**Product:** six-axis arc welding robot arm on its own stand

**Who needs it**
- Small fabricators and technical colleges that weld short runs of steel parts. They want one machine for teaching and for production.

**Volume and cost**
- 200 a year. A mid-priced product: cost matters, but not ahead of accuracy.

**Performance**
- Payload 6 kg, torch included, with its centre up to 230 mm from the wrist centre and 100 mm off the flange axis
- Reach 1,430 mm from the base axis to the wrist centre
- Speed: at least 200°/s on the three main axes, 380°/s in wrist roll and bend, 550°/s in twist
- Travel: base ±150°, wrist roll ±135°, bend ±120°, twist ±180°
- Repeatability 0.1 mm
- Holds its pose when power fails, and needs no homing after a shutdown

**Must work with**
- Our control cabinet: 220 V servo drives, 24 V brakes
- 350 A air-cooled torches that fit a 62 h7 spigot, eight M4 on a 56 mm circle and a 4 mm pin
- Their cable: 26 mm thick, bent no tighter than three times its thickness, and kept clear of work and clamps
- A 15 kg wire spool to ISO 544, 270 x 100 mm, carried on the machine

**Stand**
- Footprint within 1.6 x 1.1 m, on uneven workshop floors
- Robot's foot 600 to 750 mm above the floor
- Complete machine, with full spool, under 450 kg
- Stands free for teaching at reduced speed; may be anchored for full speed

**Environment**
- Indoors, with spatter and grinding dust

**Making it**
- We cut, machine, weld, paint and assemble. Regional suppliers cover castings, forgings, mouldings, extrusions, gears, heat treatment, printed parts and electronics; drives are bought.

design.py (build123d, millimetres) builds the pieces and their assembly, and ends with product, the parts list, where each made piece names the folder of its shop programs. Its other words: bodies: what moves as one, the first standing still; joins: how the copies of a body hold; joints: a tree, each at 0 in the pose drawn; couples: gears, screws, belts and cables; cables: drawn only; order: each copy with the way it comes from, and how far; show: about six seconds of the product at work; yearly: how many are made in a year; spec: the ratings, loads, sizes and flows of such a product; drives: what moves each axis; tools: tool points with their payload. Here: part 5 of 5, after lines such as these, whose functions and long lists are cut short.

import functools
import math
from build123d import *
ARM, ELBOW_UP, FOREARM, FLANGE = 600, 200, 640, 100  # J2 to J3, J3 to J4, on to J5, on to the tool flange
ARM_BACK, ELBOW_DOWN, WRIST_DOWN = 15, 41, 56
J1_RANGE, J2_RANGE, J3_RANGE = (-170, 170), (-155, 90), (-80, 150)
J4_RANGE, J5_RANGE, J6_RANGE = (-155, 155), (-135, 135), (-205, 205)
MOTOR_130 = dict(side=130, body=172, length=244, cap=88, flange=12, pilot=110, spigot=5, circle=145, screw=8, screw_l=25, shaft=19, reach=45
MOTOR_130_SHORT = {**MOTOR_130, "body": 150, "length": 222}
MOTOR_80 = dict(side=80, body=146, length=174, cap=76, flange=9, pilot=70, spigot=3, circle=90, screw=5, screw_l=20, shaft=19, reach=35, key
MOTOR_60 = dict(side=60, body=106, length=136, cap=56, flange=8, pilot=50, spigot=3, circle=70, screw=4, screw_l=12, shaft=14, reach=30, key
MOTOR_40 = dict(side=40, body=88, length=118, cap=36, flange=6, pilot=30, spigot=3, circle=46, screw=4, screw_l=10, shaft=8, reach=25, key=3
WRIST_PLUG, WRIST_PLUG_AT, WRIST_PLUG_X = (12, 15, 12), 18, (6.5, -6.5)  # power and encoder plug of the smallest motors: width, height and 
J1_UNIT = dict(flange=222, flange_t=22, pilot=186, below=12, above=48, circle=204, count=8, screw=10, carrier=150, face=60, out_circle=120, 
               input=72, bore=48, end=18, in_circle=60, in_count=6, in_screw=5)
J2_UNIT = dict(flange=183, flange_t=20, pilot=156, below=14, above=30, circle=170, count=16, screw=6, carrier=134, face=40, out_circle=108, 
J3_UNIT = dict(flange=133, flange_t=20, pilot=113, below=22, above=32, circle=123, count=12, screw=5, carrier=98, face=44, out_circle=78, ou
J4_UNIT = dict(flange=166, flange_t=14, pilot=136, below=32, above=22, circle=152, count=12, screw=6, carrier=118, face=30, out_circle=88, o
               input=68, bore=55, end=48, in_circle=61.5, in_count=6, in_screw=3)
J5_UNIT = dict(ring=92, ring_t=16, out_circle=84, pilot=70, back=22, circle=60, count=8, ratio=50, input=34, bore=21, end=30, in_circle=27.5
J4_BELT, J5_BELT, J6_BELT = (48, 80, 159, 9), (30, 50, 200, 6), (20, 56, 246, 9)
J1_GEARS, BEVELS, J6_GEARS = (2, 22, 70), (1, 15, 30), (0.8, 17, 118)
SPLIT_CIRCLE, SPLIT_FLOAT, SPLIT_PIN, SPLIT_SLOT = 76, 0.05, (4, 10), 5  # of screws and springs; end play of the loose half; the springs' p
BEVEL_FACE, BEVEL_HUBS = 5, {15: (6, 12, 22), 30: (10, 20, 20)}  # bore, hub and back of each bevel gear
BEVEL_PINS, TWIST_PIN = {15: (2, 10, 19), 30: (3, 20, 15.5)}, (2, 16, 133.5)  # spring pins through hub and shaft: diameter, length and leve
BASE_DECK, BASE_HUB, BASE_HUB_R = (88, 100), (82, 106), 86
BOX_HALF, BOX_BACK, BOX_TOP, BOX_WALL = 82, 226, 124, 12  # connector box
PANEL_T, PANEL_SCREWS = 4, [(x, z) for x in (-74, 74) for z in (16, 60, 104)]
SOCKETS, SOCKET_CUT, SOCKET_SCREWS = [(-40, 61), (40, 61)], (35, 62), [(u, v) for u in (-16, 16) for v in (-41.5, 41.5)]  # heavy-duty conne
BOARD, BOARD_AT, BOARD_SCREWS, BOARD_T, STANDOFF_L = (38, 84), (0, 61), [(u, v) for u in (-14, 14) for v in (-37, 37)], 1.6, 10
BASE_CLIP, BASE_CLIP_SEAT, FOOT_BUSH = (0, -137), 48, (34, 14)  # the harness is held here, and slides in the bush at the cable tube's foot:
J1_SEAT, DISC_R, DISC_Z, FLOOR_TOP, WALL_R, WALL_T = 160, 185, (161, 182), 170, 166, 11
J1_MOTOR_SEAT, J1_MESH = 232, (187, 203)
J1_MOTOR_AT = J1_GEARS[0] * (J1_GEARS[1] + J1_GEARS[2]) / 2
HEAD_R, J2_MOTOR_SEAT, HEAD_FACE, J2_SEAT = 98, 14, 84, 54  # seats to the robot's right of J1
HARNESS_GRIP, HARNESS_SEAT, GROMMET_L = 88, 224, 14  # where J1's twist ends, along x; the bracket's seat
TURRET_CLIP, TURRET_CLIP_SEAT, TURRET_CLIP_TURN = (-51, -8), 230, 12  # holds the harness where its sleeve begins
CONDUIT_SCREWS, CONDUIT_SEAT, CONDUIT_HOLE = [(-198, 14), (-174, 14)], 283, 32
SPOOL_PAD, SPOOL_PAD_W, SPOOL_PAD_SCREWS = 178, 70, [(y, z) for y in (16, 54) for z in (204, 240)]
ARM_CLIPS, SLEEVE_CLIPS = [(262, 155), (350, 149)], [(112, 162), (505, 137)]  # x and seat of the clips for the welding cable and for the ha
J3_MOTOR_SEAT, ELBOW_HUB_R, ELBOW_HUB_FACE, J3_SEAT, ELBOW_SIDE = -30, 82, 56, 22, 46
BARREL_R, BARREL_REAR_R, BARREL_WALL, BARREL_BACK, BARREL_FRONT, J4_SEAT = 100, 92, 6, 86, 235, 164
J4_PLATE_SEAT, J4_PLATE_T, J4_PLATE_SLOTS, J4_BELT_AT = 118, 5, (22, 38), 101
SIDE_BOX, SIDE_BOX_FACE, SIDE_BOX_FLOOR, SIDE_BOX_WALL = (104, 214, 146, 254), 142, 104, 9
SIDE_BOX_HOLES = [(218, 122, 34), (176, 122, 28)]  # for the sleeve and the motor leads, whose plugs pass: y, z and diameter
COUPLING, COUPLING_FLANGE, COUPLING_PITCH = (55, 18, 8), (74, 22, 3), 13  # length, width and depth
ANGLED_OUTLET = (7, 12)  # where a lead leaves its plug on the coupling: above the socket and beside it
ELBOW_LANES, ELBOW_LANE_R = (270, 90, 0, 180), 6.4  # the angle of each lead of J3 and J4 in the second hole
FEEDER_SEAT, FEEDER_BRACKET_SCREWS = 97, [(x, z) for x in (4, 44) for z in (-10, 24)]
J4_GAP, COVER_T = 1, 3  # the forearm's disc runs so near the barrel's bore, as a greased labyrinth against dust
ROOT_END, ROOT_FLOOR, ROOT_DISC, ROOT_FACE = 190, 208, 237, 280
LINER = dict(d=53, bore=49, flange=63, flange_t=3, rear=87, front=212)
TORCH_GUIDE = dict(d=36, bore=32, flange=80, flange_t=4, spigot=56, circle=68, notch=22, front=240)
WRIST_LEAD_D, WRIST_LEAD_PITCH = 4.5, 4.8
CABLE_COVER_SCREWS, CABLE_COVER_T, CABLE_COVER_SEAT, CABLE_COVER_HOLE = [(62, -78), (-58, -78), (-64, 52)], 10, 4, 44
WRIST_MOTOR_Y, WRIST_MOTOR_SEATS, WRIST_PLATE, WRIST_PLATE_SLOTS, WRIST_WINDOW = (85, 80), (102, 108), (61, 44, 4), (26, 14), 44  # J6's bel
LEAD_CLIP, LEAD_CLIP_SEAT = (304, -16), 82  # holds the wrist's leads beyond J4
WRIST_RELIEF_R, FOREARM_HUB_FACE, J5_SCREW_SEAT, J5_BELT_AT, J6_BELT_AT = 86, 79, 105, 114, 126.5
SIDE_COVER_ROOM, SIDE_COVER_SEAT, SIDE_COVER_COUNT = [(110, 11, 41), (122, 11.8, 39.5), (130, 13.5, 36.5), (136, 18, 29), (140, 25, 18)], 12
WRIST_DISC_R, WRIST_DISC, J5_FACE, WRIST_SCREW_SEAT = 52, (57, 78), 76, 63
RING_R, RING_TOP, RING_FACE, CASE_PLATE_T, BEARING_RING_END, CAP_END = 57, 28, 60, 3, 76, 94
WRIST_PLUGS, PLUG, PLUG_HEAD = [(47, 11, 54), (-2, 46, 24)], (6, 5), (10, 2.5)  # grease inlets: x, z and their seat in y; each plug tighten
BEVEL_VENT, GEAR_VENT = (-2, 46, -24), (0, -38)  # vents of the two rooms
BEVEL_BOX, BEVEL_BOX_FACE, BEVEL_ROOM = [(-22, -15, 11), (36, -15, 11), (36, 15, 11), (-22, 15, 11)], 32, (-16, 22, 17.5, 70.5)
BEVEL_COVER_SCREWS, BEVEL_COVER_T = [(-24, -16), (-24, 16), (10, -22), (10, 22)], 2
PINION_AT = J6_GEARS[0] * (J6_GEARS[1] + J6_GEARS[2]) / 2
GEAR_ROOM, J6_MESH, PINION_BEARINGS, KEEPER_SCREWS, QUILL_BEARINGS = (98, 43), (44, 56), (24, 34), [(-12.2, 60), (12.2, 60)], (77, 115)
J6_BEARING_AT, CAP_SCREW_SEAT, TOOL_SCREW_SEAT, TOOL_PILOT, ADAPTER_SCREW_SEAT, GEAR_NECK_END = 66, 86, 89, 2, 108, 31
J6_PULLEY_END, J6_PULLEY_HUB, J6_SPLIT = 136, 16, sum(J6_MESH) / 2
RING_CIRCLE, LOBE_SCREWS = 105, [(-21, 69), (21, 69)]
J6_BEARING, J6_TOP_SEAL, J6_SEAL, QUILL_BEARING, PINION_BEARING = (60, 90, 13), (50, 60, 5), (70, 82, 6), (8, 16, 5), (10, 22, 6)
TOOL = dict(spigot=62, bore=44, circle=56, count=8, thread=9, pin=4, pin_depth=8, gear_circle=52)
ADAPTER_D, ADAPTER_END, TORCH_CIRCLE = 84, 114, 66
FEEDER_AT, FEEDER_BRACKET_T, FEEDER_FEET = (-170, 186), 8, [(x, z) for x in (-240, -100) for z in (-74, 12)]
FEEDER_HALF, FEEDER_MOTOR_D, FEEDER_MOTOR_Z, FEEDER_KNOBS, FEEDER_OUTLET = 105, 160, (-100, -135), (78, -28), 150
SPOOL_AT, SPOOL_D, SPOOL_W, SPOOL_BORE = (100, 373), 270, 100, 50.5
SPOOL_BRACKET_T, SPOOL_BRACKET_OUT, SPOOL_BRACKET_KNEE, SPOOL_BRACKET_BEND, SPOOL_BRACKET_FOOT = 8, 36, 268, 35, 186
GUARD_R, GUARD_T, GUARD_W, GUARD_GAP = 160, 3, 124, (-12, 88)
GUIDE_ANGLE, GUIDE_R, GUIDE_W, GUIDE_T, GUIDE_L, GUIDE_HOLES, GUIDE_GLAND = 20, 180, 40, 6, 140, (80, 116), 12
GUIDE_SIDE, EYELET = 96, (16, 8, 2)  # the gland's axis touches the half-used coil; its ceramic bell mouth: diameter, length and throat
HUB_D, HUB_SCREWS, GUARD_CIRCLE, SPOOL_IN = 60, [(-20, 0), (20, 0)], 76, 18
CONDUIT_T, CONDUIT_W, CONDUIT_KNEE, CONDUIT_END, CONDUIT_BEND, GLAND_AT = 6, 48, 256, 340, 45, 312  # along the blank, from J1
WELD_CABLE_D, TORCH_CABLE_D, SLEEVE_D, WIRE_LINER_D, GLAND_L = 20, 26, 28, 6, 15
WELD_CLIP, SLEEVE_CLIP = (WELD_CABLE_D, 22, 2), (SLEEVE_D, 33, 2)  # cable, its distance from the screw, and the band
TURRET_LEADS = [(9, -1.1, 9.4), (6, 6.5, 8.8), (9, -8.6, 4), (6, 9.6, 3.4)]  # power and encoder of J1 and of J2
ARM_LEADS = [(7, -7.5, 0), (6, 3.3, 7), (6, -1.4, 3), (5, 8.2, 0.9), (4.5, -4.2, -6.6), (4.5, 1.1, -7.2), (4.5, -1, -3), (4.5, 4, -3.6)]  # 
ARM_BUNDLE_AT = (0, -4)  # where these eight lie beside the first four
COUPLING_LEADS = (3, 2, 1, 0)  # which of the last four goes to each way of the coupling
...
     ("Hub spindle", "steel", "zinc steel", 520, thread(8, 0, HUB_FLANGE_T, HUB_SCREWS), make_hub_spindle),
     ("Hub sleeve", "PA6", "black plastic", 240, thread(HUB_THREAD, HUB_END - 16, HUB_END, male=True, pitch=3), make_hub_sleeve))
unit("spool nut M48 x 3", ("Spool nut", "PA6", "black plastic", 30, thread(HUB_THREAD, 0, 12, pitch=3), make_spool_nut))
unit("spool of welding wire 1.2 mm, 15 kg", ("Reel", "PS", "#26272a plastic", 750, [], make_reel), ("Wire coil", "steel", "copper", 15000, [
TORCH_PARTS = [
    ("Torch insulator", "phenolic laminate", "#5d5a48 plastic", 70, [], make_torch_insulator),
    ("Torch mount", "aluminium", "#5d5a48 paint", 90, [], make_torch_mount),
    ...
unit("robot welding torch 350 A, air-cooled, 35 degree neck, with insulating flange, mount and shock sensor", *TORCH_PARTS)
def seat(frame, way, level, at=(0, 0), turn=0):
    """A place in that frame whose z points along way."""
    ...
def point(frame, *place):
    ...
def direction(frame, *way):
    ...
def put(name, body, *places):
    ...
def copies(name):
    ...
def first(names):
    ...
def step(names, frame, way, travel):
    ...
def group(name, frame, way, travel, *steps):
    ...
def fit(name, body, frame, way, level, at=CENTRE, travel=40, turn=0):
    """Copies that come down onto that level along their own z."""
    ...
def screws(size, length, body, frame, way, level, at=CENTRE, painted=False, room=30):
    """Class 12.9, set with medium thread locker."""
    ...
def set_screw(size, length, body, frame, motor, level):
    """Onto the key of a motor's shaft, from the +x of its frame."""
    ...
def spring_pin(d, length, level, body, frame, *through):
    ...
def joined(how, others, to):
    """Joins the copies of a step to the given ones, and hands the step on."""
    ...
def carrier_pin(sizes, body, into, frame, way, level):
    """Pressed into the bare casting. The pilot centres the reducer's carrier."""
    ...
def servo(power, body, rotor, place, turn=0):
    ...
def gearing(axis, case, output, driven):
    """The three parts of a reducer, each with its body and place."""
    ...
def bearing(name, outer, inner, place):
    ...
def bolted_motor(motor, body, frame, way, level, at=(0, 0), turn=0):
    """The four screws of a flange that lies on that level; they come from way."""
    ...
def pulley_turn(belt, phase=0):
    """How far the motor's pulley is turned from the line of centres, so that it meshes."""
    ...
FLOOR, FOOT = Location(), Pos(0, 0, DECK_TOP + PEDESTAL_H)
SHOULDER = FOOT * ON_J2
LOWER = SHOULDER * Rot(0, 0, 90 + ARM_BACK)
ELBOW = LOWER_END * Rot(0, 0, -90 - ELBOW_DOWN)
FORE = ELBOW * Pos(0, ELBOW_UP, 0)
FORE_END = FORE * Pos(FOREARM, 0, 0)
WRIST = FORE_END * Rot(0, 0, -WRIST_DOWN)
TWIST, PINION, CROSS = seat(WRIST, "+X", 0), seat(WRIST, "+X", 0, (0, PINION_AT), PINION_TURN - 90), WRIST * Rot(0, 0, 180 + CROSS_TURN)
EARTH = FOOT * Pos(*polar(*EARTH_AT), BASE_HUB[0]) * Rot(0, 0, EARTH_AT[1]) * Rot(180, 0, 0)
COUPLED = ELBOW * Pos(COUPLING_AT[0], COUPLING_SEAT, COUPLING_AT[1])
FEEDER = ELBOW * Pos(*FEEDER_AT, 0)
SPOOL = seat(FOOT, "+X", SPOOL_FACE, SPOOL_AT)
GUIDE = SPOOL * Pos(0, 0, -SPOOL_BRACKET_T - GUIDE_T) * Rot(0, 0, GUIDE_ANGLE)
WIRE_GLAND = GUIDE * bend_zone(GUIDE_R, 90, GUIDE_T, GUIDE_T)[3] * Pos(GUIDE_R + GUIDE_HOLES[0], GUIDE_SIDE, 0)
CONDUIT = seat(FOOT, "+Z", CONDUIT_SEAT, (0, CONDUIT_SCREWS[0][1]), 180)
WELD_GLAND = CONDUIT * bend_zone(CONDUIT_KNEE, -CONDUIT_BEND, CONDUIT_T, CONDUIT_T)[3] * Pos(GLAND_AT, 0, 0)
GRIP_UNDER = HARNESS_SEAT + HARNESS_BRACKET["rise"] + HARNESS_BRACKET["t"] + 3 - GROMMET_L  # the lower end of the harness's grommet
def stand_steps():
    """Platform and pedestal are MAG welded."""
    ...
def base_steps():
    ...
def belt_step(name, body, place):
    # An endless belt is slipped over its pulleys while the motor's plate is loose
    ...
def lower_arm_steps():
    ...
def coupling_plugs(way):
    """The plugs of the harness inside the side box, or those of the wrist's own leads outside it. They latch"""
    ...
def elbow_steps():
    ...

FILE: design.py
def wrist_steps():
    """Covers, plate, ring and cap are bedded in liquid gasket, which is left out"""
    (inner, outer), (low, high), width = PINION_BEARINGS, QUILL_BEARINGS, PINION_BEARING[2]
    pressed = lambda name, body, housing, shaft, place, way, travel: seated(step(bearing(name, "wrist", body, place), place, way, travel), housing, shaft)
    pinion_back, (pin, pin_l, pin_at) = PINION_AT + BEVEL_HUBS[BEVELS[1]][2], BEVEL_PINS[BEVELS[1]]
    unit_at = FORE_END * Pos(0, 0, J5_FACE)
    springs = [seat(TWIST * Rot(0, 0, angle_of(p)), "+Y", SPLIT_PIN[0] / 2, (SPLIT_CIRCLE / 2, J6_SPLIT - SPLIT_SLOT / 2)) for p in SPLIT_PINS]
    return [
        first(put("Wrist body", "wrist", WRIST)),
        *(fit("Grease plug M6", "wrist", WRIST, "+Y", level, [(x, z)]) for x, z, level in WRIST_PLUGS),
        fit("Grease plug M6", "wrist", WRIST, "-Y", BEVEL_VENT[2], [BEVEL_VENT[:2]]),
        joined("press", ["Wrist body-1"], step(put("Gear seal", "wrist", seat(TWIST, "-Z", GEAR_ROOM[1])), TWIST, "+Z", 40)),  # its lip faces the grease
        step(put("Bevel wheel", "J6 pinion", PINION), WRIST, "-Z", 45),
        *group("pinion shaft", PINION, "+Z", 60,
               first(put("Pinion shaft", "J6 pinion", PINION)),
               pressed("Bearing 6900", "J6 pinion", "Wrist body-1", "Pinion shaft-1", PINION * Pos(0, 0, outer), "-Z", 40),
               fit("Spacer", "J6 pinion", PINION, "-Z", outer),
               pressed("Bearing 6900", "J6 pinion", "Wrist body-1", "Pinion shaft-1", PINION * Pos(0, 0, inner), "-Z", 30),
               fit("Spacer", "J6 pinion", PINION, "-Z", inner)),
        spring_pin(*BEVEL_PINS[BEVELS[2]], "J6 pinion", PINION, "Bevel wheel-1", "Pinion shaft-1"),
        fit("Washer M3", "wrist", TWIST, "+Z", outer + width, KEEPER_SCREWS),
        screws(3, 6, "wrist", TWIST, "+Z", outer + width + 0.5, KEEPER_SCREWS),
        *group("output gear", TWIST, "+Z", 40,
               first(put("Output gear", "flange", TWIST)),
               joined("press", ["Output gear-1"], fit("Spring pin {}x{}".format(*SPLIT_PIN), "flange", TWIST, "-Z", J6_SPLIT - SPLIT_SLOT + 0.3, SPLIT_PINS)),
               *group("split gear", TWIST, "-Z", 30, first(put("Split gear", "flange", TWIST * Rot(0, 0, SPLIT_TURN))), step(put("Split spring", "flange", *springs), TWIST, "+Z", 15)),
               fit("Shoulder screw", "flange", TWIST, "-Z", J6_SPLIT, SPLIT_SCREWS)),
        fit("Gear case plate", "wrist", TWIST, "+Z", RING_FACE),
        screws(3, 10, "wrist", TWIST, "+Z", RING_FACE + CASE_PLATE_T, LOBE_SCREWS),
        fit("Bearing ring", "wrist", TWIST, "+Z", 0),
        step(bearing("J6 bearing", "wrist", "flange", TWIST * Pos(0, 0, J6_BEARING_AT)), TWIST, "+Z", 30),
        *group("tool flange", TWIST, "+Z", 40,  # its dowel is pressed in on the bench, so that no force goes through J6's bearing
               first(put("Tool flange", "flange", TWIST)),
               joined("press", ["Tool flange-1"], fit(f"Dowel {TOOL['pin']}", "flange", TWIST, "+Z", FLANGE - TOOL["pin_depth"], [TOOL_PIN]))),
        screws(3, 20, "flange", TWIST, "+Z", TOOL_SCREW_SEAT, GEAR_SCREWS),
        *group("seal cap", TWIST, "+Z", 40, first(put("Seal cap", "wrist", TWIST)), joined("press", ["Seal cap-1"], fit("Flange seal", "wrist", TWIST, "+Z", CAP_END - J6_SEAL[2] - 1))),
        screws(3, 35, "wrist", TWIST, "+Z", CAP_SCREW_SEAT, RING_SCREWS),
        fit("Grease plug M10", "wrist", WRIST, "-X", RING_TOP, [GEAR_VENT], 20),
        *group("quill", WRIST, "+Z", 30,
               joined("glue", ["Wrist body-1"], first(put("Quill", "wrist", WRIST))),  # with retaining compound
               pressed("Bearing 688", "J6 cross shaft", "Quill-1", "Cross shaft-1", WRIST * Pos(0, 0, low), "-Z", 20),
               pressed("Bearing 688", "J6 cross shaft", "Quill-1", "Cross shaft-1", WRIST * Pos(0, 0, high), "+Z", 20),
               *group("cross shaft", WRIST, "-Z", 80,
                      first(put("Cross shaft", "J6 cross shaft", CROSS)),
                      step(put("Bevel pinion", "J6 cross shaft", CROSS * Pos(0, 0, PINION_AT)), WRIST, "-Z", 20),
                      spring_pin(pin, pin_l, PINION_AT + pin_at, "J6 cross shaft", CROSS, "Bevel pinion-1", "Cross shaft-1"),
                      fit("Shim", "J6 cross shaft", WRIST, "+Z", pinion_back, travel=70))),
        step(gearing("J5", ("forearm", unit_at), ("wrist", WRIST * Pos(0, 0, J5_FACE)), ("J5 input", unit_at * Rot(0, 0, J5_WAY))), WRIST, "+Z", 70),
        screws(3, 20, "wrist", WRIST, "-Z", WRIST_SCREW_SEAT, WRIST_SCREWS),
        step(put("Bevel cover", "wrist", WRIST * Pos(0, 0, BEVEL_BOX_FACE - BEVEL_COVER_T)), WRIST, "-Z", 20),
        screws(3, 8, "wrist", WRIST, "-Z", BEVEL_BOX_FACE - BEVEL_COVER_T, BEVEL_COVER_SCREWS, painted=True),
    ]


def seated(rings, housing, shaft):
    JOINS.extend([ring, other, "press"] for ring, other in zip(rings["put"], (housing, shaft)))
    return rings


def wrist_motor_steps(axis, power, belt, at, seat_level, level, turn):
    place, rotor, reach, motor = seat(FORE, "+Z", seat_level, at), f"{axis} rotor", level - seat_level, MOTORS[power][0]
    return [
        *group(f"{axis} motor", FORE, "+Z", 150,
               first(servo(power, "forearm", rotor, place, turn)),
               fit("Wrist motor plate", "forearm", place, "+Z", 0),
               bolted_motor(motor, "forearm", place, "-Z", 0),
               fit(f"{axis} motor pulley", rotor, place, "+Z", reach, turn=turn),
               set_screw(3, 4, rotor, place * Rot(0, 0, turn), motor, reach + set_screw_level(belt))),
        fit("Large washer M3", "forearm", place, "+Z", WRIST_PLATE[2], WRIST_PLATE_SCREWS),
        screws(3, 10, "forearm", place, "+Z", WRIST_PLATE[2] + 0.8, WRIST_PLATE_SCREWS),
        *(joined("press", [f"Motor {power} stator-1"], step(put(f"Wrist {plug} plug", "forearm", place * Pos(x, 0, 0)), place, "-Y", 16)) for plug, x in zip(("power", "encoder"), WRIST_PLUG_X)),  # they latch
    ]


def forearm_steps():
    pulley_at, guide_back = seat(FORE_END, "+Z", J5_FACE + J5_UNIT["end"], turn=J5_WAY), BARREL_BACK - COVER_T - TORCH_GUIDE["flange_t"]
    return [
        *group("forearm", FORE, "+X", 180,
               first(put("Forearm", "forearm", FORE)),
               carrier_pin(J4_UNIT, "forearm", "Forearm-1", FORE, "-X", J4_SEAT + J4_UNIT["face"]),
               joined("press", ["Forearm-1"], step(put("Liner", "forearm", seat(FORE, "+X", 0)), FORE, "-X", 40)),
               *group("wrist", FORE, "-Z", 80, *wrist_steps()),
               screws(3, 12, "forearm", FORE_END, "+Z", J5_SCREW_SEAT, bolt_circle(J5_UNIT["circle"], J5_UNIT["count"])),
               fit("Bend pulley", "J5 input", pulley_at, "+Z", 0),
               screws(3, 20, "J5 input", FORE_END * Rot(0, 0, J5_WAY), "+Z", J5_BELT_AT + J5_BELT[3] / 2 + 0.5, input_screws(J5_UNIT)),
               *wrist_motor_steps("J5", "150 W", J5_BELT, *WRIST_MOTORS[0], J5_BELT_AT, J5_WAY + pulley_turn(J5_BELT)),
               belt_step("J5 belt", "forearm", seat(FORE_END, "+Z", J5_BELT_AT, turn=J5_WAY)),
               fit("Shaft spring", "J6 cross shaft", CROSS, "+Z", QUILL_BEARINGS[1] + QUILL_BEARING[2]),
               fit("Twist pulley", "J6 cross shaft", CROSS, "+Z", 0),
               spring_pin(*TWIST_PIN, "J6 cross shaft", CROSS, "Twist pulley-1", "Cross shaft-1"),
               *wrist_motor_steps("J6", "100 W", J6_BELT, *WRIST_MOTORS[1], J6_BELT_AT, J6_WAY + pulley_turn(J6_BELT, TWIST_PHASE)),
               belt_step("J6 belt", "forearm", seat(FORE_END, "+Z", J6_BELT_AT, turn=J6_WAY)),
               fit("Lead clip", "forearm", FORE, "+Z", LEAD_CLIP_SEAT, [LEAD_CLIP], turn=180),
               screws(4, 8, "forearm", FORE, "+Z", LEAD_CLIP_SEAT + 1, [LEAD_CLIP]),
               fit("Side cover", "forearm", FORE, "+Z", 0),
               screws(4, 12, "forearm", FORE, "+Z", SIDE_COVER_SEAT, SIDE_COVER_SCREWS, painted=True)),
        screws(5, 25, "forearm", FORE, "+X", ROOT_FLOOR, carrier_screws(J4_UNIT), room=85),
        step(put("Cable cover", "forearm", seat(FORE, "+X", ROOT_FACE)), FORE, "-Z", 180),
        screws(6, 16, "forearm", FORE, "+X", ROOT_FACE + CABLE_COVER_SEAT, CABLE_COVER_SCREWS, painted=True),
        *coupling_plugs("+Y"),
        step(put("Torch guide", "elbow", seat(FORE, "+X", 0)), FORE, "-X", 170),
        fit("Washer M3", "elbow", FORE, "-X", guide_back, TORCH_GUIDE_SCREWS),
        screws(3, 8, "elbow", FORE, "-X", guide_back - 0.5, TORCH_GUIDE_SCREWS),
    ]


def welding_steps():
    top, (x, z), start = FEEDER_SEAT + FEEDER_BRACKET_T, FEEDER_KNOBS, GUARD_GAP[1]
    feeder = [copy for name in ("Feeder base", "Feeder frame", "Feeder motor") for copy in put(name, "elbow", FEEDER)]
    feeder += put("Feeder rear knob", "elbow", seat(FEEDER, "+Y", 60, (-x, z))) + put("Feeder front knob", "elbow", seat(FEEDER, "+Y", 60, (x, z)))
    feeder += put("Feeder outlet", "elbow", seat(FEEDER, "+X", FEEDER_HALF, (FEEDER_WIRE, 0))) + put("Feeder inlet", "elbow", seat(FEEDER, "-X", -FEEDER_HALF, (FEEDER_WIRE, 0)))
    band_at = SPOOL * Location(Plane((*polar(GUARD_R, start), GUARD_T + GUARD_W), polar(1, start + 90), polar(1, start + 180)))
    return [
        step(put("Feeder bracket", "elbow", seat(ELBOW, "-Y", top)), ELBOW, "+Y", 30),
        screws(8, 20, "elbow", ELBOW, "+Y", top, FEEDER_BRACKET_SCREWS),
        step(feeder, ELBOW, "+Y", 30),
        screws(8, 20, "elbow", ELBOW, "-Y", FEEDER_SEAT, FEEDER_FEET),
        fit("Spool bracket", "turret", FOOT, "+X", SPOOL_PAD, turn=90),
        screws(8, 20, "turret", FOOT, "+X", SPOOL_PAD + SPOOL_BRACKET_T, SPOOL_PAD_SCREWS),
        *group("guard", SPOOL, "+Z", 30, first(put("Guard disc", "turret", SPOOL * Rot(0, 0, 90))), joined("glue", ["Guard disc-1"], step(put("Guard band", "turret", band_at), SPOOL, "+Z", 20))),
        fit("Washer M5", "turret", SPOOL * Rot(0, 0, 90), "+Z", GUARD_T, GUARD_SCREWS),
        screws(5, 10, "turret", SPOOL * Rot(0, 0, 90), "+Z", GUARD_T + 1, GUARD_SCREWS),
        step(put("Hub spindle", "turret", SPOOL * Rot(0, 0, GUIDE_ANGLE)) + put("Hub sleeve", "spool", SPOOL), SPOOL, "+Z", 140),
        *group("wire guide", GUIDE, "+X", 220, first(put("Guide arm", "turret", GUIDE)), fit("Wire gland", "turret", WIRE_GLAND, "-Z", 0), fit("Wire gland nut", "turret", WIRE_GLAND, "+Z", GUIDE_T, travel=14),
               joined("press", ["Wire gland-1"], fit("Wire eyelet", "turret", WIRE_GLAND, "+Z", GLAND_L, travel=14))),
        screws(8, 25, "turret", GUIDE, "-Z", 0, HUB_SCREWS),
        step(put("Reel", "spool", SPOOL * Pos(0, 0, SPOOL_IN)) + put("Wire coil", "spool", SPOOL * Pos(0, 0, SPOOL_IN)), SPOOL, "+Z", 130),
        fit("Spool nut", "spool", SPOOL, "+Z", SPOOL_IN + SPOOL_W),
        fit("Conduit bracket", "turret", CONDUIT, "+Z", 0),
        screws(6, 16, "turret", FOOT, "+Z", CONDUIT_SEAT + CONDUIT_T, CONDUIT_SCREWS),
        fit("Welding gland", "turret", WELD_GLAND, "+Z", CONDUIT_T),
        fit("Welding gland nut", "turret", WELD_GLAND, "-Z", 0, travel=14),
        fit("Torch adapter", "flange", TWIST, "+Z", 0),
        screws(4, 16, "flange", TWIST, "+Z", ADAPTER_SCREW_SEAT, TOOL_HOLES[::2]),
        step([copy for name, *_ in TORCH_PARTS for copy in put(name, "flange", TWIST * NECK_TIP if name == "Gas nozzle" else TWIST)], TWIST, "+Z", 30),
        screws(5, 20, "flange", TWIST, "+Z", TORCH_STATIONS["socket"] - 2, TORCH_SCREWS),
    ]


ORDER = [*stand_steps(), *base_steps(), *lower_arm_steps(), *elbow_steps(), *forearm_steps(), *welding_steps()]


# ================================================================ cables
LINKS = {"stand": FOOT, "turret": FOOT, "lower arm": LOWER, "elbow": ELBOW, "forearm": FORE, "wrist": WRIST, "flange": TWIST}
TO_X, TO_Y, TO_Z, FROM_X, FROM_Y, FROM_Z = (1, 0, 0), (0, 1, 0), (0, 0, 1), (-1, 0, 0), (0, -1, 0), (0, 0, -1)


def on(body, *points, frame=None):
    """Points of a cable on that body: a place and the way that it runs there."""
    frame = frame or LINKS[body]
    return [[body, point(frame, *place), direction(frame, *way)] for place, way in points]


def cable(d, *parts, finish="black rubber"):
    return {"d": d, "finish": finish, "through": [p for part in parts for p in part]}


def into_plug(body, place, motor, which, side):
    """The end of a lead, in a motor's power plug (0) or encoder plug (1)."""
    return on(body, (plug_places(motor)[which] + (side * 0.7 * motor["plug"], 0, 0), (-side, 0, 0)), frame=place)


def beside(route, u, v):
    """The points of a lead that lies at u and v in the bundle along that route; u starts out toward +x."""
    side, before, points = Vector(TO_X), Vector(FROM_Y), []
    for body, place, way in route:
        along = Vector(way)
        side, before = side - (along + before) * (side.dot(along) / (1 + along.dot(before))), along
        points.append([body, [round(c, 3) for c in Vector(place) + side * u + along.cross(side) * v], way])
    return points


def from_socket(k, u, v):
    """The even leads come from the power socket and the odd ones from the signal socket, laid out as in their bundle."""
    x, z = SOCKETS[k % 2]
    return on("stand", ((x + u, SOCKET_BACK, z + 1.5 * v), FROM_Y))


def turret_lead(k, points, *plug):
    d, *lane = TURRET_LEADS[k]
    return cable(d, from_socket(k, *lane), beside(J1_ROUTE, *lane), on("turret", *points), into_plug("turret", *plug))


def arm_lead(k, *beyond):
    """Through J1, across the turret and in the sleeve to the elbow's side box."""
    d, *lane = ARM_LEADS[k]
    return cable(d, from_socket(k, *moved_by([lane], ARM_BUNDLE_AT)[0]), beside(beside(J1_ROUTE, *ARM_BUNDLE_AT) + TURRET_ROUTE + SLEEVE_ROUTE, *lane), *beyond)


def battery_core(side, finish):
    (x, z), socket = moved_by([(9.2 + 1.25 * side, -24)], BOARD_AT)[0], SOCKETS[1][0] - 12 - 1.25 * side
    return cable(1.6, on("stand", ((x, BOX_BACK - 19, z), FROM_Y), ((20, BOX_BACK - 31 + 1.25 * side, z), TO_X), ((socket, SOCKET_BACK, z), TO_Y)), finish=finish)


def motor_lead(k, inside, outside, *plug):
    """Back out of the side box, past the elbow's stop, where the arm's buffer never comes, and round to a motor."""
    lane = polar(ELBOW_LANE_R, ELBOW_LANES[k], SIDE_BOX_HOLES[1][:2])
    return arm_lead(k, on("elbow", *inside, *(((SIDE_BOX[0] + x, *lane), FROM_X) for x in (12, -2)), *outside), into_plug("elbow", *plug))


def coupling_lead(k, dip):
    """Out of the sleeve and up into its plug in the side box."""
    return arm_lead(len(ELBOW_LANES) + COUPLING_LEADS[k], on("elbow", dip), on("elbow", ((COUPLING_WAYS[k], -COUPLING[2] - WRIST_PLUG[2], 0), TO_Y), frame=COUPLED))


def wrist_lead(k, motor, plug):
    """From the coupling in a bow behind the barrel, through J4, out through the forearm's root and its clip to a motor."""
    ((x, end), level), r, row = WRIST_MOTORS[motor], WRIST_LEAD_D / 2, (k - 1.5) * WRIST_LEAD_PITCH
    lane, clip = math.sqrt(((LINER["bore"] + TORCH_GUIDE["d"]) / 4) ** 2 - row**2), LEAD_CLIP_SEAT + 1 + r
    plugged = ((COUPLING_WAYS[k], COUPLING_FLANGE[2] + ANGLED_OUTLET[0], ANGLED_OUTLET[1]), TO_Z)
    bow = [((102, 58, 176 - row), FROM_X), ((37 + 1.4 * row, 52, 104), (-0.2, -0.3, -1)), ((LINER["rear"] - 9, row, lane), TO_X)]
    root = [((LINER["front"] + 2, row, lane), TO_X), ((252, row, (lane + clip) / 2), (0.17, 0, 1)), *(((LEAD_CLIP[0] + along, row, clip), TO_X) for along in (-14, 7))]
    socket = ((x + WRIST_PLUG_X[plug], end - MOTOR_40["side"] / 2 - 1.5 - WRIST_PLUG[2], level - WRIST_PLUG_AT), TO_Y)
    return cable(WRIST_LEAD_D, on("elbow", plugged, frame=COUPLED), on("elbow", *bow, frame=FORE), on("forearm", *root, socket))


def in_clips(clips, y, height):
    return on("lower arm", *(((x + end, y, level + height), TO_X) for x, level in clips for end in (-7, 7)))


def in_gland(frame, start, end):
    return on("turret", *(((0, 0, z), (0, 0, end - start)) for z in (start, end)), frame=frame)


SOCKET_BACK = BOX_BACK + PANEL_T - 20
J1_MOTOR, J2_MOTOR = seat(FOOT, "-Z", J1_MOTOR_SEAT, (0, J1_MOTOR_AT), 90), seat(SHOULDER, "+Z", J2_MOTOR_SEAT)
J3_MOTOR, J4_MOTOR = seat(ELBOW, "+Z", J3_MOTOR_SEAT, turn=-90), seat(ELBOW, "-X", J4_PLATE_SEAT + J4_PLATE_T, J4_MOTOR_AT, 180 - LUG_WAY)
WELD_HEIGHT, SLEEVE_HEIGHT = WELD_CABLE_D / 2 + WELD_CLIP[2], SLEEVE_D / 2 + SLEEVE_CLIP[2]

HARNESS_Y, HARNESS_Z = BASE_CLIP[1] + SLEEVE_CLIP[1], BASE_CLIP_SEAT - SLEEVE_HEIGHT

# Round the base in a loop that lets the connector plate come out, and through the clip. From there to the bracket on the turret 0.7 m lie free, and twist by 240 degrees a metre.
J1_ROUTE = [
    *on("stand", ((14, 118, HARNESS_Z + 4), (0.7, -1, 0)), ((96, 10, HARNESS_Z), (0.1, -1, 0)), ((7, HARNESS_Y, HARNESS_Z), FROM_X), ((-52, HARNESS_Y, HARNESS_Z), FROM_X),
        ((HARNESS_Y / 2 - 52, HARNESS_Y / 2, HARNESS_Z), TO_Y), ((-52, 0, HARNESS_Z), TO_X), ((0, 0, BASE_HUB[0] + 2), TO_Z)),
    *on("turret", ((0, 0, 330), TO_Z), ((HARNESS_GRIP / 2, 0, 374), TO_X), *(((HARNESS_GRIP, 0, z), FROM_Z) for z in (330, GRIP_UNDER + GROMMET_L, GRIP_UNDER))),
]
TURRET_ROUTE = on("turret", ((46, -27, 240), (-1, -0.5, 0)), ((-4, -35, 246), FROM_X))
# The sleeve is soft. Over all of J2 its bow keeps a radius of 60 mm or more, eight times its thickest lead.
SLEEVE_ROUTE = [
    *on("turret", *(((*polar(along, TURRET_CLIP_TURN, SLEEVE_START), TURRET_CLIP_SEAT + SLEEVE_HEIGHT), (*polar(-1, TURRET_CLIP_TURN), 0)) for along in (7, -7)),
        ((-119, -55, 249), (-1, -0.2, 0.1)), ((-203, -74, 306), (-0.6, -0.15, 1)), ((-214, -107, 417), (0.4, -0.7, 1))), *in_clips(SLEEVE_CLIPS[:1], 0, SLEEVE_HEIGHT),
    *on("lower arm", ((201, 0, 147), (1, 0, -0.9)), ((307, 0, 97), (1, 0, -0.1)), ((417, 0, 125), (1, 0, 0.6))), *in_clips(SLEEVE_CLIPS[1:], 0, SLEEVE_HEIGHT),
    *on("elbow", ((-48, 47, 150), (-0.5, 1, -0.1)), ((-41, 169, 132), (0.7, 1, -0.2)), ((SIDE_BOX[0] - 40, *SIDE_BOX_HOLES[0][:2]), TO_X), ((SIDE_BOX[0] + 12, *SIDE_BOX_HOLES[0][:2]), TO_X)),
]

# The cabinet is left out, with its breaker and each drive's overload trip; its two cables end at the base's sockets, and the welding source's lead at the gland on the turret.
# Rails: motor phases, 220 V from six drives in the cabinet, at most 17 A for J1, 25 A for J2, 12 A for J3, 8 A for J4, 4 A for J5 and 3 A for J6 (power socket);
#   24 V, 3 A for the six brakes, each on its drive's brake relay (power socket); 5 V, 1 A for the encoders, each on its drive's serial input (signal socket);
#   3.6 V, 0.4 mA from the battery board, fused at 50 mA, which keeps the encoders' turns (signal socket); 24 V, 5 A and the welding current, 350 A at 60 % duty, from the welding source.
# Earth: from the power socket to a screw of its own in the base, and as a core of each power lead to its motor's case, which earths that link; the lower arm holds only sheathed cable.
# Each motor has a power and brake lead and an encoder lead; those of J3 to J6 climb the arm inside the grey sleeve. The sockets' clip-in modules pass the cable tube, and the
#   plugs pass the side box's holes, so the harness is threaded ready made. Each plug grips its lead; the cores are drawn as one cable
# The leads of J5 and J6 part at the coupling on the side box. Beyond it they are torsion cable for 360 degrees a metre, threaded with their plugs through the empty liner before
#   the torch guide goes in. Free from the coupling to the forearm's clip, they twist by 260 to 305 degrees a metre at the ends of J4; the bow gives the 11 mm that they wind round the guide.
# The welding conduit is coaxial: gas in its core, 70 mm2 of copper round it, and cores for feeder motor, gas valve and shock sensor; the torch cable carries all but
#   the feeder's on, with the wire. The sensor and the stop buttons on cabinet and pendant open the safety relay, whose contactors cut the drives, so that the brakes fall in.
CABLES = [
    turret_lead(0, [((113, 46, 226), (-0.1, 1, -0.2)), ((100, 132, 239), (-0.1, 1, 0.5)), ((94, 173, 303), (0, -0.2, 1))], J1_MOTOR, MOTOR_130_SHORT, 0, -1),
    turret_lead(1, [((112, 42, 242), (0.1, 1, -0.1)), ((111, 167, 338), TO_Z)], J1_MOTOR, MOTOR_130_SHORT, 1, -1),
    turret_lead(2, [((107, -39, 236), (0.6, -1, -0.1)), ((123, -73, 274), (0.1, -0.15, 1))], J2_MOTOR, MOTOR_130, 0, -1),
    turret_lead(3, [((108, -22, 232), (0.7, -1, -0.1)), ((128, -52, 264), (0.3, -0.35, 1)), ((166, -84, 326), (1, -0.7, 1))], J2_MOTOR, MOTOR_130, 1, -1),
    cable(4, on("stand", ((SOCKETS[0][0] - 8, SOCKET_BACK, 40), FROM_Y), ((-54, 130, 40), (-0.3, -1, 0)), ((-70, 40, 40), (0.8, -1, 0.1)), ((-25, 57, 46), (0.3, 1, 0)), ((19, 102, 62), (1, -0.3, 0.1))),
          on("stand", ((RING_TERMINAL_BARE_L - RING_TERMINAL_BARE_B / 2, 0, RING_TERMINAL_BARE_TUBE / 2), (-1, 0, -0.5)), frame=EARTH), finish="green plastic"),
    battery_core(-1, "red plastic"),
    battery_core(1, "black plastic"),
    cable(SLEEVE_D, SLEEVE_ROUTE, finish="grey rubber"),
    motor_lead(0, [((170, 203, 108), (1, 0.3, 0.1)), ((185, 164, 137), (-1, -0.6, -0.1))], [((57, 165, 60), FROM_Z), ((44, 112, -32), (-0.5, -1, -0.4)), ((-44, 36, -44), (-0.3, -1, -0.2)), ((-46, -51, -121), FROM_Z)], J3_MOTOR, MOTOR_80, 0, 1),
    motor_lead(1, [((154, 210, 138), (1, -0.1, -0.2)), ((161, 172, 131), (-0.9, -0.5, 0))], [((50, 170, 60), FROM_Z), ((36, 120, -36), (-0.5, -1, -0.4)), ((-52, 38, -44), (-0.3, -1, -0.2)), ((-54, -48, -150), FROM_Z)], J3_MOTOR, MOTOR_80, 1, 1),
    motor_lead(2, [((170, 220, 137), (1, -0.27, -0.27)), ((175, 180, 122), (-0.8, -0.6, -0.4))], [((63, 172, 59), (0, -0.1, -1)), ((64, 86, -66), (0.1, -1, -0.8)), ((150, 43, -127), TO_X)], J4_MOTOR, MOTOR_60, 0, -1),
    motor_lead(3, [((152, 216, 139), (0.9, -0.1, -0.1)), ((173, 166, 139), (-1, -0.6, 0))], [((75, 163, 60), (0.2, 0, -1)), ((72, 82, -61), (0.2, -1, -0.8)), ((166, 36, -122), TO_X)], J4_MOTOR, MOTOR_60, 1, -1),
    *(coupling_lead(k, dip) for k, dip in enumerate([((154, 220, 130), (1, -0.9, -0.1)), ((148, 205, 123), (1, -0.1, 0)), ((130, 219, 121), (1, -0.8, 0.5)), ((125, 217, 115), (1, -0.3, 0.2))])),
    *(wrist_lead(k, k // 2, k % 2) for k in range(4)),
    # The welding conduit passes over J3 outside the lower arm, and turns in above the side box, where the arm never comes.
    cable(WELD_CABLE_D, in_gland(WELD_GLAND, CONDUIT_T - GLAND_L, 30), on("turret", ((-370, -7, 306), (-1, -0.8, 1)), ((-362, -88, 405), (0.7, -0.6, 1)), ((-266, -128, 499), (1, -0.2, 0.8))),
          on("lower arm", ((165, -14, 200), (1, 0.3, -0.7))), in_clips(ARM_CLIPS, 0, WELD_HEIGHT), on("lower arm", ((430, -2, 172), (1, -0.05, 0.2))),
          on("elbow", ((-8, 150, 194), (0.1, 1, -0.1)), ((10, 240, 108), (-0.05, 0.05, -1))), on("elbow", ((FEEDER_HALF, *FEEDER_TERMINAL), FROM_X), frame=FEEDER)),
    # The torch cable bows out beside the forearm; with its play in the two bores, that is the slack for bends of three diameters over all of J5.
    cable(TORCH_CABLE_D, on("elbow", ((FEEDER_AT[0] + FEEDER_OUTLET, ELBOW_UP, 0), TO_X), ((BARREL_BACK, ELBOW_UP, 0), TO_X)),
          on("forearm", ((TORCH_GUIDE["front"], 0, -2), (1, 0, -0.05)), ((289, 1, -8), (1, 0, -0.2)), ((376, 12, -41), (1, 0.2, -0.5)), ((494, 55, -88), (1, 0.3, -0.1))),
          on("wrist", ((-66, 3, -49), (1, 0.5, 0.9)), ((42, 5, -3), (1, -0.1, 0.1))), on("flange", ((0, 0, ADAPTER_END + 4), TO_Z))),
    cable(6, on("elbow", ((34, 16, -149), FROM_Z), ((29, -23, -182), (-0.2, -1, 0.1)), ((-86, -56, -88), TO_Z), frame=FEEDER)),
    cable(7, on("elbow", ((86, -56, -96), FROM_Z), ((130, -58, -133), (1, 0, 0.1)), ((153, -25, -56), (-0.5, 0.5, 1)), ((FEEDER_OUTLET - 18, FEEDER_WIRE - 6, -12), (0, 0.5, 1)), frame=FEEDER)),
    cable(6, on("flange", ((8, 25, 154), TO_Z), ((14, 37, 202), TO_Z), ((20, 15, 241), (0, -0.8, 1)))),
    cable(11, on("flange", ((17, -19, 228), (0.8, 0.4, 1)), ((34, -3, 275), TO_Z), ((20, -19, 320), (-0.5, -0.5, 1))), finish="grey rubber"),
    cable(1.2, on("spool", ((*polar(SPOOL_D / 2 - 9, GUIDE_ANGLE + 80), SPOOL_IN + SPOOL_W / 2), (*polar(1, GUIDE_ANGLE - 10), 0)), frame=SPOOL), on("turret", ((0, 0, GLAND_L + 2), FROM_Z), frame=WIRE_GLAND), finish="copper"),
    # The wire's liner hangs free behind the robot: 2.1 m, which reach the feeder in every pose, bent to no less than 160 mm of radius
    cable(WIRE_LINER_D, in_gland(WIRE_GLAND, GLAND_L - EYELET[1], -12), on("turret", ((172, 507, 420), (-0.9, 0.5, -1)), ((-363, 400, 534), (-0.3, -0.25, 1))),
          on("elbow", ((-373, -135, 273), (-1, 0.9, -0.3)), ((-484, 92, 133), (0.2, 0.95, -1)), ((FEEDER_AT[0] - FEEDER_HALF - 24, ELBOW_UP, 0), TO_X))),
]


def hinge(name, on, moves, place, span=None, pose=0, **more):
    return {"name": name, "type": "hinge", "on": on, "moves": moves, "at": point(place), "axis": direction(place, 0, 0, 1), **({"range": [end - pose for end in span]} if span else {}), **more}


def couple(follows, drive, between, **how):
    return {"follows": follows, "drive": drive, "between": between, **how}


def drive(joint, power, rated, peak, speed, **more):
    return {"joint": joint, "by": [f"Motor {power} stator-1", f"Motor {power} rotor-1"], "rated": rated, "peak": peak, "speed": speed, "brake": True, **more}


if __name__ == "__main__":
    assembly = Compound(children=[
        *copies("Base"),  # Base
        *copies("Turret"),  # Turret
        *copies("Lower arm"),  # Lower arm
        *copies("Elbow housing"),  # Elbow housing
        *copies("Forearm"),  # Forearm
        *copies("Side cover"),  # Side cover
        *copies("Cable cover"),  # Cable cover
        *copies("Wrist body"),  # Wrist body
        *copies("Deck"),  # Deck
        *copies("Leg"),  # Leg
        *copies("Long rail"),  # Long rail
        *copies("Cross rail"),  # Cross rail
        *copies("Foot plate"),  # Foot plate
        *copies("Pedestal foot"),  # Pedestal foot
        *copies("Pedestal tube"),  # Pedestal tube
        *copies("Pedestal top"),  # Pedestal top
        *copies("Connector plate"),  # Connector plate
        *copies("Conduit bracket"),  # Conduit bracket
        *copies("Harness bracket"),  # Harness bracket
        *copies("Spool bracket"),  # Spool bracket
        *copies("Guide arm"),  # Guide arm
        *copies("Feeder bracket"),  # Feeder bracket
        *copies("Stop slide"),  # Stop slide
        *copies("Roll motor plate"),  # Roll motor plate
        *copies("Wrist motor plate"),  # Wrist motor plate
        *copies("Belt cover"),  # Belt cover
        *copies("Junction cover"),  # Junction cover
        *copies("Gear case plate"),  # Gear case plate
        *copies("Bevel cover"),  # Bevel cover
        *copies("Bearing ring"),  # Bearing ring
        *copies("Seal cap"),  # Seal cap
        *copies("Roll pulley"),  # Roll pulley
        *copies("Bend pulley"),  # Bend pulley
        *copies("Twist pulley"),  # Twist pulley
        *copies("Torch adapter"),  # Torch adapter
        *copies("Cable tube"),  # Cable tube
        *copies("Quill"),  # Quill
        *copies("Tool flange"),  # Tool flange
        *copies("Cross shaft"),  # Cross shaft
        *copies("Centre gear"),  # Centre gear
        *copies("Output gear"),  # Output gear
        *copies("Split gear"),  # Split gear
        *copies("Turret pinion"),  # Turret pinion
        *copies("Pinion shaft"),  # Pinion shaft
        *copies("Liner"),  # Liner
        *copies("Torch guide"),  # Torch guide
        *copies("Split spring"),  # Split spring
        *copies("Shaft spring"),  # Shaft spring
        *copies("Guard disc"),  # Guard disc
        *copies("Guard band"),  # Guard band
        *copies("Battery board"),  # Battery board
        *copies("Motor 850 W stator"),  # Motor 850 W stator
        *copies("Motor 850 W rotor"),  # Motor 850 W rotor
        *copies("Motor 850 W brake"),  # Motor 850 W brake
        *copies("Motor 850 W encoder"),  # Motor 850 W encoder
        *copies("Motor 1800 W stator"),  # Motor 1800 W stator
        *copies("Motor 1800 W rotor"),  # Motor 1800 W rotor
        *copies("Motor 1800 W brake"),  # Motor 1800 W brake
        *copies("Motor 1800 W encoder"),  # Motor 1800 W encoder
        *copies("Motor 750 W stator"),  # Motor 750 W stator
        *copies("Motor 750 W rotor"),  # Motor 750 W rotor
        *copies("Motor 750 W brake"),  # Motor 750 W brake
        *copies("Motor 750 W encoder"),  # Motor 750 W encoder
        *copies("Motor 400 W stator"),  # Motor 400 W stator
        *copies("Motor 400 W rotor"),  # Motor 400 W rotor
        *copies("Motor 400 W brake"),  # Motor 400 W brake
        *copies("Motor 400 W encoder"),  # Motor 400 W encoder
        *copies("Motor 150 W stator"),  # Motor 150 W stator
        *copies("Motor 150 W rotor"),  # Motor 150 W rotor
        *copies("Motor 150 W brake"),  # Motor 150 W brake
        *copies("Motor 150 W encoder"),  # Motor 150 W encoder
        *copies("Motor 100 W stator"),  # Motor 100 W stator
        *copies("Motor 100 W rotor"),  # Motor 100 W rotor
        *copies("Motor 100 W brake"),  # Motor 100 W brake
        *copies("Motor 100 W encoder"),  # Motor 100 W encoder
        *copies("J1 reducer case"),  # J1 reducer case
        *copies("J1 reducer output"),  # J1 reducer output
        *copies("J1 reducer input"),  # J1 reducer input
        *copies("J2 reducer case"),  # J2 reducer case
        *copies("J2 reducer output"),  # J2 reducer output
        *copies("J2 reducer input"),  # J2 reducer input
        *copies("J3 reducer case"),  # J3 reducer case
        *copies("J3 reducer output"),  # J3 reducer output
        *copies("J3 reducer input"),  # J3 reducer input
        *copies("J4 reducer case"),  # J4 reducer case
        *copies("J4 reducer output"),  # J4 reducer output
        *copies("J4 reducer input"),  # J4 reducer input
        *copies("J5 reducer case"),  # J5 reducer case
        *copies("J5 reducer output"),  # J5 reducer output
        *copies("J5 reducer input"),  # J5 reducer input
        *copies("J4 motor pulley"),  # J4 motor pulley
        *copies("J5 motor pulley"),  # J5 motor pulley
        *copies("J6 motor pulley"),  # J6 motor pulley
        *copies("J4 belt"),  # J4 belt
        *copies("J5 belt"),  # J5 belt
        *copies("J6 belt"),  # J6 belt
        *copies("Bevel pinion"),  # Bevel pinion
        *copies("Bevel wheel"),  # Bevel wheel
        *copies("Spring pin 2x10"),  # Spring pin 2x10
        *copies("Spring pin 3x20"),  # Spring pin 3x20
        *copies("Spring pin 2x16"),  # Spring pin 2x16
        *copies("Spring pin 4x10"),  # Spring pin 4x10
        *copies("Bearing 688 outer ring"),  # Bearing 688 outer ring
        *copies("Bearing 688 inner ring"),  # Bearing 688 inner ring
        *copies("Bearing 6900 outer ring"),  # Bearing 6900 outer ring
        *copies("Bearing 6900 inner ring"),  # Bearing 6900 inner ring
        *copies("J6 bearing outer ring"),  # J6 bearing outer ring
        *copies("J6 bearing inner ring"),  # J6 bearing inner ring
        *copies("Input seal"),  # Input seal
        *copies("Tube seal"),  # Tube seal
        *copies("Gear seal"),  # Gear seal
        *copies("Flange seal"),  # Flange seal
        *copies("O-ring 50"),  # O-ring 50
        *copies("O-ring 74"),  # O-ring 74
        *copies("O-ring 114"),  # O-ring 114
        *copies("Dowel 4"),  # Dowel 4
        *copies("Dowel 12"),  # Dowel 12
        *copies("Dowel 20"),  # Dowel 20
        *copies("Nut M16"),  # Nut M16
        *copies("Washer M16"),  # Washer M16
        *copies("Washer M5"),  # Washer M5
        *copies("Washer M3"),  # Washer M3
        *copies("Large washer M3"),  # Large washer M3
        *copies("End washer"),  # End washer
        *copies("Stop washer"),  # Stop washer
        *copies("Diamond pin"),  # Diamond pin
        *copies("Diamond pin 5"),  # Diamond pin 5
        *copies("Diamond pin 6"),  # Diamond pin 6
        *copies("Diamond pin 8"),  # Diamond pin 8
        *copies("Diamond pin 10"),  # Diamond pin 10
        *copies("Shoulder screw"),  # Shoulder screw
        *copies("Shim"),  # Shim
        *copies("Spacer"),  # Spacer
        *copies("Grease plug M10"),  # Grease plug M10
        *copies("Drain plug M10"),  # Drain plug M10
        *copies("Grease plug M6"),  # Grease plug M6
        *copies("Arm buffer"),  # Arm buffer
        *copies("Stop sleeve"),  # Stop sleeve
        *copies("Levelling foot"),  # Levelling foot
        *copies("Standoff"),  # Standoff
        *copies("Power socket"),  # Power socket
        *copies("Signal socket"),  # Signal socket
        *copies("Wrist power plug"),  # Wrist power plug
        *copies("Wrist encoder plug"),  # Wrist encoder plug
        *copies("Angled power plug"),  # Angled power plug
        *copies("Angled encoder plug"),  # Angled encoder plug
        *copies("Wrist coupling"),  # Wrist coupling
        *copies("Earth terminal"),  # Earth terminal
        *copies("Harness grommet"),  # Harness grommet
        *copies("Sleeve grommet"),  # Sleeve grommet
        *copies("Lead grommet"),  # Lead grommet
        *copies("Foot bush"),  # Foot bush
        *copies("Tube bush"),  # Tube bush
        *copies("Cable clip"),  # Cable clip
        *copies("Sleeve clip"),  # Sleeve clip
        *copies("Lead clip"),  # Lead clip
        *copies("Welding gland"),  # Welding gland
        *copies("Welding gland nut"),  # Welding gland nut
        *copies("Wire gland"),  # Wire gland
        *copies("Wire gland nut"),  # Wire gland nut
        *copies("Wire eyelet"),  # Wire eyelet
        *copies("Feeder base"),  # Feeder base
        *copies("Feeder frame"),  # Feeder frame
        *copies("Feeder motor"),  # Feeder motor
        *copies("Feeder rear knob"),  # Feeder rear knob
        *copies("Feeder front knob"),  # Feeder front knob
        *copies("Feeder outlet"),  # Feeder outlet
        *copies("Feeder inlet"),  # Feeder inlet
        *copies("Hub spindle"),  # Hub spindle
        *copies("Hub sleeve"),  # Hub sleeve
        *copies("Spool nut"),  # Spool nut
        *copies("Reel"),  # Reel
        *copies("Wire coil"),  # Wire coil
        *copies("Torch insulator"),  # Torch insulator
        *copies("Torch mount"),  # Torch mount
        *copies("Torch socket"),  # Torch socket
        *copies("Torch upper clamp"),  # Torch upper clamp
        *copies("Torch block"),  # Torch block
        *copies("Torch lower clamp"),  # Torch lower clamp
        *copies("Shock sensor"),  # Shock sensor
        *copies("Sensor bellows"),  # Sensor bellows
        *copies("Neck holder"),  # Neck holder
        *copies("Torch neck"),  # Torch neck
        *copies("Gas nozzle"),  # Gas nozzle
        *copies("Screw M16x50"),  # Screw M16x50
        *copies("Screw M5x20"),  # Screw M5x20
        *copies("Screw M10x40"),  # Screw M10x40
        *copies("Screw M5x12"),  # Screw M5x12
        *copies("Screw M6x12"),  # Screw M6x12
        *copies("Screw M12x35"),  # Screw M12x35
        *copies("Screw M12x45"),  # Screw M12x45
        *copies("Screw M5x10"),  # Screw M5x10
        *copies("Screw M16x100"),  # Screw M16x100
        *copies("Screw M6x16"),  # Screw M6x16
        *copies("Screw M8x25"),  # Screw M8x25
        *copies("Screw M3x8"),  # Screw M3x8
        *copies("Screw M4x8"),  # Screw M4x8
        *copies("Screw M3x6"),  # Screw M3x6
        *copies("Screw M4x10"),  # Screw M4x10
        *copies("Screw M6x30"),  # Screw M6x30
        *copies("Screw M6x20"),  # Screw M6x20
        *copies("Screw M10x35"),  # Screw M10x35
        *copies("Screw M8x16"),  # Screw M8x16
        *copies("Screw M5x30"),  # Screw M5x30
        *copies("Screw M3x25"),  # Screw M3x25
        *copies("Screw M6x25"),  # Screw M6x25
        *copies("Screw M4x12"),  # Screw M4x12
        *copies("Set screw M4x6"),  # Set screw M4x6
        *copies("Screw M8x30"),  # Screw M8x30
        *copies("Screw M3x10"),  # Screw M3x10
        *copies("Screw M3x20"),  # Screw M3x20
        *copies("Screw M3x35"),  # Screw M3x35
        *copies("Painted screw M3x8"),  # Painted screw M3x8
        *copies("Screw M3x12"),  # Screw M3x12
        *copies("Set screw M3x4"),  # Set screw M3x4
        *copies("Painted screw M4x12"),  # Painted screw M4x12
        *copies("Screw M5x25"),  # Screw M5x25
        *copies("Painted screw M6x16"),  # Painted screw M6x16

        *copies("Screw M8x20"),  # Screw M8x20
        *copies("Screw M4x16"),  # Screw M4x16
    ])

product = {
    "name": "Six-axis arc welding robot",
    "yearly": 200,
    "pieces": PIECES,
    "bodies": BODIES,
    "joins": JOINS,
    "joints": [
        hinge("J1", "stand", "turret", FOOT * Pos(0, 0, J1_SEAT), J1_RANGE),
        hinge("J2", "turret", "lower arm", SHOULDER * Pos(0, 0, J2_SEAT), J2_RANGE, ARM_BACK),
        hinge("J3", "lower arm", "elbow", ELBOW * Pos(0, 0, J3_SEAT), J3_RANGE, -ELBOW_DOWN),
        hinge("J4", "elbow", "forearm", seat(FORE, "+X", J4_SEAT), J4_RANGE),
        hinge("J5", "forearm", "wrist", WRIST * Pos(0, 0, J5_FACE), J5_RANGE, -WRIST_DOWN),
        hinge("J6", "wrist", "flange", TWIST * Pos(0, 0, J6_BEARING_AT), J6_RANGE),
        hinge("J1 gear", "turret", "J1 gear", FOOT * Pos(0, 0, J1_SEAT)),
        hinge("J1 rotor", "turret", "J1 rotor", seat(FOOT, "+Z", J1_MOTOR_SEAT, (0, J1_MOTOR_AT))),
        hinge("J2 rotor", "turret", "J2 rotor", SHOULDER * Pos(0, 0, J2_MOTOR_SEAT)),
        hinge("J3 rotor", "elbow", "J3 rotor", ELBOW * Pos(0, 0, J3_MOTOR_SEAT)),
        hinge("J4 input", "elbow", "J4 input", seat(FORE, "+X", J4_SEAT)),
        hinge("J4 rotor", "elbow", "J4 rotor", seat(ELBOW, "+X", J4_PLATE_SEAT + J4_PLATE_T, J4_MOTOR_AT)),
        hinge("J5 input", "forearm", "J5 input", FORE_END * Pos(0, 0, J5_FACE + J5_UNIT["ring_t"])),
        hinge("J5 rotor", "forearm", "J5 rotor", seat(FORE, "+Z", WRIST_MOTOR_SEATS[0], J5_MOTOR_AT)),
        hinge("J6 pinion", "wrist", "J6 pinion", PINION * Pos(0, 0, PINION_BEARINGS[1])),
        hinge("J6 cross shaft", "wrist", "J6 cross shaft", CROSS * Pos(0, 0, QUILL_BEARINGS[0])),
        hinge("J6 rotor", "forearm", "J6 rotor", seat(FORE, "+Z", WRIST_MOTOR_SEATS[1], J6_MOTOR_AT)),
        hinge("spool", "turret", "spool", SPOOL * Pos(0, 0, SPOOL_IN), holds_by=["Hub spindle-1", "Hub sleeve-1"]),
    ],
    "couples": [
        couple("J1 gear", "J1", ["J1 reducer input-1", "J1 reducer output-1"], ratio=-J1_UNIT["ratio"], unit=True),
        couple("J1 rotor", "J1 gear", ["Turret pinion-1", "Centre gear-1"], ratio=-J1_GEARS[2] / J1_GEARS[1]),
        couple("J2 rotor", "J2", ["J2 reducer input-1", "J2 reducer output-1"], ratio=J2_UNIT["ratio"], unit=True),
        couple("J3 rotor", "J3", ["J3 reducer input-1", "J3 reducer output-1"], ratio=-J3_UNIT["ratio"], unit=True),
        couple("J4 input", "J4", ["J4 reducer input-1", "J4 reducer output-1"], ratio=-J4_UNIT["ratio"], unit=True),
        couple("J4 rotor", "J4 input", ["J4 motor pulley-1", "Roll pulley-1"], belt="J4 belt-1"),
        couple("J5 input", "J5", ["J5 reducer input-1", "J5 reducer output-1"], ratio=-J5_UNIT["ratio"], unit=True),
        couple("J5 rotor", "J5 input", ["J5 motor pulley-1", "Bend pulley-1"], belt="J5 belt-1"),
        couple("J6 pinion", "J6", ["Pinion shaft-1", "Output gear-1"], ratio=-J6_GEARS[2] / J6_GEARS[1]),
        couple("J6 cross shaft", "J6 pinion", ["Bevel pinion-1", "Bevel wheel-1"], ratio=-BEVELS[2] / BEVELS[1]),
        couple("J6 rotor", "J6 cross shaft", ["J6 motor pulley-1", "Twist pulley-1"], belt="J6 belt-1"),
    ],
    # Torques: the lesser of the reducer's rating and of the motor's torque times ratio and efficiency (0.8 on J1 to J3). Speeds: within each motor's highest.
    # The strain wave units first take their own drag, estimated for their size at full speed: J4's motor gives (1.27 x 80 / 48 - 0.6) x 50 x 0.9 = 68 N m, more than its unit's 43,
    #   and needs 370 W for the payload at 430 degrees a second; J5's gives (0.48 x 50 / 30 - 0.36) x 50 x 0.9 = 19 N m.
    # The 6 kg of payload include the torch, with their centre within 260 mm of J5, which then holds 17 N m. At full stretch J2 holds 510 N m: 85 % of its reducer's rating and 54 % of its motor's.
    "drives": [
        drive("J1", "850 W", 445, 1170, 230),
        drive("J2", "1800 W", 600, 1500, 234),
        drive("J3", "750 W", 240, 612, 230),
        drive("J4", "400 W", 43, 92, 430),
        drive("J5", "150 W", 19, 39, 430),
        drive("J6", "100 W", 10, 30, 630, **{"with": "J5"}),
    ],
    "tools": [{"on": "Tool flange-1", "at": point(TWIST, 0, 0, FLANGE), "payload_kg": 6}],
    "cables": CABLES,
    "order": ORDER,
    "show": [
        {"move": {"J1": -35, "J2": -42, "J3": 22, "J4": 30, "J5": 12, "J6": -120}, "seconds": 1.5},
        {"move": {"J1": 0, "J2": -34, "J3": 10, "J4": 0, "J5": 16, "J6": 0, "spool": 40}, "seconds": 1.3, "steady": True},
        {"move": {"J1": 35, "J2": -42, "J3": 22, "J4": -30, "J5": 12, "J6": 120, "spool": 80}, "seconds": 1.3, "steady": True},
        {"move": {"J1": 50, "J2": -5, "J3": 40, "J4": -70, "J5": 50, "J6": 30}, "seconds": 1},
        {"move": {"J1": 0, "J2": 0, "J3": 0, "J4": 0, "J5": 0, "J6": 0}, "seconds": 1.2},
    ],
    "spec": {"grams": 385000},
}
